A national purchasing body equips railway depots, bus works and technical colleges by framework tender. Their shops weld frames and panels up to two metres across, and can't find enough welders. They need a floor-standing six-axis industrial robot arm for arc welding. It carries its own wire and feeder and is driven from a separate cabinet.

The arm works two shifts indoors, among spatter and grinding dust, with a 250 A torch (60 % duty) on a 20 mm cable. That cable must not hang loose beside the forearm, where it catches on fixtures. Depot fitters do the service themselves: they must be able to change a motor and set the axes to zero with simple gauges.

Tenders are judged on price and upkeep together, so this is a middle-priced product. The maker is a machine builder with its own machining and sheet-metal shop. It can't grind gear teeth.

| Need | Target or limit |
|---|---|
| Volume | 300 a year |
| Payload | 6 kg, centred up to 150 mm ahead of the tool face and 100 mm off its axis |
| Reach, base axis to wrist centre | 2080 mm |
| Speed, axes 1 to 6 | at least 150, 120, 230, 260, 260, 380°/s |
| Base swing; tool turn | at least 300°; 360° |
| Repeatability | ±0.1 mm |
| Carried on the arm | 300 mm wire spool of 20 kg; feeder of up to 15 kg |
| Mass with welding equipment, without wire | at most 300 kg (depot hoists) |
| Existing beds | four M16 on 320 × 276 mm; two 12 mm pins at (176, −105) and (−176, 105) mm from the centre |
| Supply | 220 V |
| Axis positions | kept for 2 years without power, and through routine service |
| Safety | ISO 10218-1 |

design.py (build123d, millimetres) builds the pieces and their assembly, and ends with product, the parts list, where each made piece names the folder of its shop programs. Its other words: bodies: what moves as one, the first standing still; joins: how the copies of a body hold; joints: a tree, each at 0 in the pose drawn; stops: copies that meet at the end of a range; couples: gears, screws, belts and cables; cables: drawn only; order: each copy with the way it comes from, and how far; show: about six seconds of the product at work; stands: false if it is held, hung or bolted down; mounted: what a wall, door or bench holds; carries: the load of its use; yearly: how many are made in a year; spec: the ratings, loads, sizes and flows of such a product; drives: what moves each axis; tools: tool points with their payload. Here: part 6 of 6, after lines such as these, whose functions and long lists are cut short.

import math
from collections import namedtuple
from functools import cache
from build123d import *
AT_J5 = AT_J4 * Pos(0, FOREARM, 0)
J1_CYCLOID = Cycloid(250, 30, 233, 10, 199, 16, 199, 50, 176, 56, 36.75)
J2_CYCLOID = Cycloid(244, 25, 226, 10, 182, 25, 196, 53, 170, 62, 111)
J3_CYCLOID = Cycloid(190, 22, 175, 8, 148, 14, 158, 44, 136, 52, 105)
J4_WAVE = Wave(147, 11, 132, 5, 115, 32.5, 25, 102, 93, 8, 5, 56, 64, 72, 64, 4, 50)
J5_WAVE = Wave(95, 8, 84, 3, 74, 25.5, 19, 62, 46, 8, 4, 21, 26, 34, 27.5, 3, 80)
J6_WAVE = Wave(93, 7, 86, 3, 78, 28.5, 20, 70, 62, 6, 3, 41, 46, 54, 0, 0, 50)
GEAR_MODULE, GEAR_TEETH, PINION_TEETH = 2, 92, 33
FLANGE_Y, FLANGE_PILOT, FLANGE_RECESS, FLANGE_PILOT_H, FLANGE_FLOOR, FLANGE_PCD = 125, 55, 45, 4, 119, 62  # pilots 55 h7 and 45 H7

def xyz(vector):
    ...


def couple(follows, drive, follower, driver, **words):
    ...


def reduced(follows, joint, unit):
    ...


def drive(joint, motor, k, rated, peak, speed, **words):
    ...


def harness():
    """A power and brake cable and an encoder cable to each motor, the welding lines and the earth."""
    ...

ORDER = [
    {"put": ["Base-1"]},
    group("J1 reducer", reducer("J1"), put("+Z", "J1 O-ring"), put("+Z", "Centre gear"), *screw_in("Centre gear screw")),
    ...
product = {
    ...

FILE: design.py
    # The J6 belt runs past J5, so the J6 motor also turns with that joint, as its drive says; its couple counts the turn of J6 alone
    "couples": [reduced("J1 gear", "J1", J1_CYCLOID), couple("J1 rotor", "J1 gear", "Pinion", "Centre gear", ratio=-GEAR_TEETH / PINION_TEETH),
                reduced("J2 rotor", "J2", J2_CYCLOID), reduced("J3 rotor", "J3", J3_CYCLOID),
                reduced("J4 input", "J4", J4_WAVE), couple("J4 rotor", "J4 input", "Motor pulley-1", "J4 pulley", belt="J4 belt-1"),
                reduced("J5 input", "J5", J5_WAVE), couple("J5 rotor", "J5 input", "Motor pulley-2", "J5 pulley", belt="J5 belt-1"),
                reduced("J6 input", "J6", J6_WAVE), couple("J6 shaft", "J6 input", "Mitre pinion", "Mitre wheel", ratio=-1),
                couple("J6 rotor", "J6 shaft", "Motor pulley-3", "J6 pulley", belt="J6 belt-1")],
    "drives": [drive("J1", "J1", 1, 680, 1700, 172), drive("J2", "J2", 1, 1078, 2695, 135), drive("J3", "J3", 1, 400, 1029, 259),
               drive("J4", "J4", 1, 76, 200, 294), drive("J5", "Wrist", 1, 34, 74, 294), drive("J6", "Wrist", 2, 22, 47, 427, **{"with": "J5"})],
    "tools": [{"on": "Tool flange-1", "at": xyz((AT_J5 * Pos(0, FLANGE_Y, 0)).position), "payload_kg": 6}],
    # Supply, all from the cabinet, which is left out:
    #   six servo channels, 220 V three-phase, 25 A peak for J1 to J3 and 8 A for J4 to J6; one power cable with an earth core to each motor (4 x 2.5 or 4 x 0.75 mm2)
    #   24 V 5 A for the brakes, one relay to each, on two more cores of each power cable; they close when it fails
    #     these take 39 of the left connector's 40 poles: two for each phase of J1 to J3, one for each of J4 to J6, and twelve for the brakes
    #   5 V 1.5 A and the serial lines of the six encoders, one screened cable to each
    #   3.6 V from the cell in the panel, by the battery board and one lead to each encoder's pins in the right connector, keeps the turn counts for three years while the cabinet is off
    #   24 V 4 A for the feeder's motor and gas valve, in the feeder cable, with two cores of the collision sensor, which go on in the torch cable
    #     these take 42 of the right connector's 72 poles, six for each encoder and six for the feeder cable; the two inserts don't mate with each other's plug
    #   the cables of J5 and J6 and their earth are a harness of their own, from the 25-pole plug under the junction cover
    #   250 A at 60 % from the welding supply, by the socket, the weld lead, the feeder and the torch cable; the work's clamp is its return; the feeder's insulator and bushes and the torch mount keep it off the robot
    #   protective earth from the left connector to the panel's stud, and on past each bearing to tags on the turret, the lower arm, the elbow and the wrist carrier
    # The cabinet holds the fuses of all these but the cell, which has its own on the board.
    # The stop buttons of cabinet and pendant and the collision sensor open the two-channel stop circuit, which cuts the drives and the brakes' supply.
    "cables": harness(),
    "order": ORDER,
    "show": [{"move": {"J1": -35, "J2": -30, "J3": -5, "J5": -40}, "seconds": 1.3},
             {"move": {"J1": -10, "J2": -38, "J3": 2, "J4": 25, "J5": -35, "J6": 60}, "seconds": 1.3, "steady": True},
             {"move": {"J1": 25, "J2": -30, "J3": -5, "J4": -30, "J5": -45, "J6": -170}, "seconds": 1.6, "steady": True},
             {"move": {"J1": 50, "J2": 20, "J3": -10, "J4": 60, "J5": 40, "J6": 100}, "seconds": 1.2},
             {"move": {"J1": 0, "J2": 0, "J3": 0, "J4": 0, "J5": 0, "J6": 0}, "seconds": 1.1}],
    "carries": [{"on": ["Spool hub-1"], "newtons": 200}, {"on": ["Feeder shelf-1"], "newtons": 150}],
    "stands": False,
    "mounted": ["Base-1"],
    "spec": {"grams": 245000, "volts": 220}}
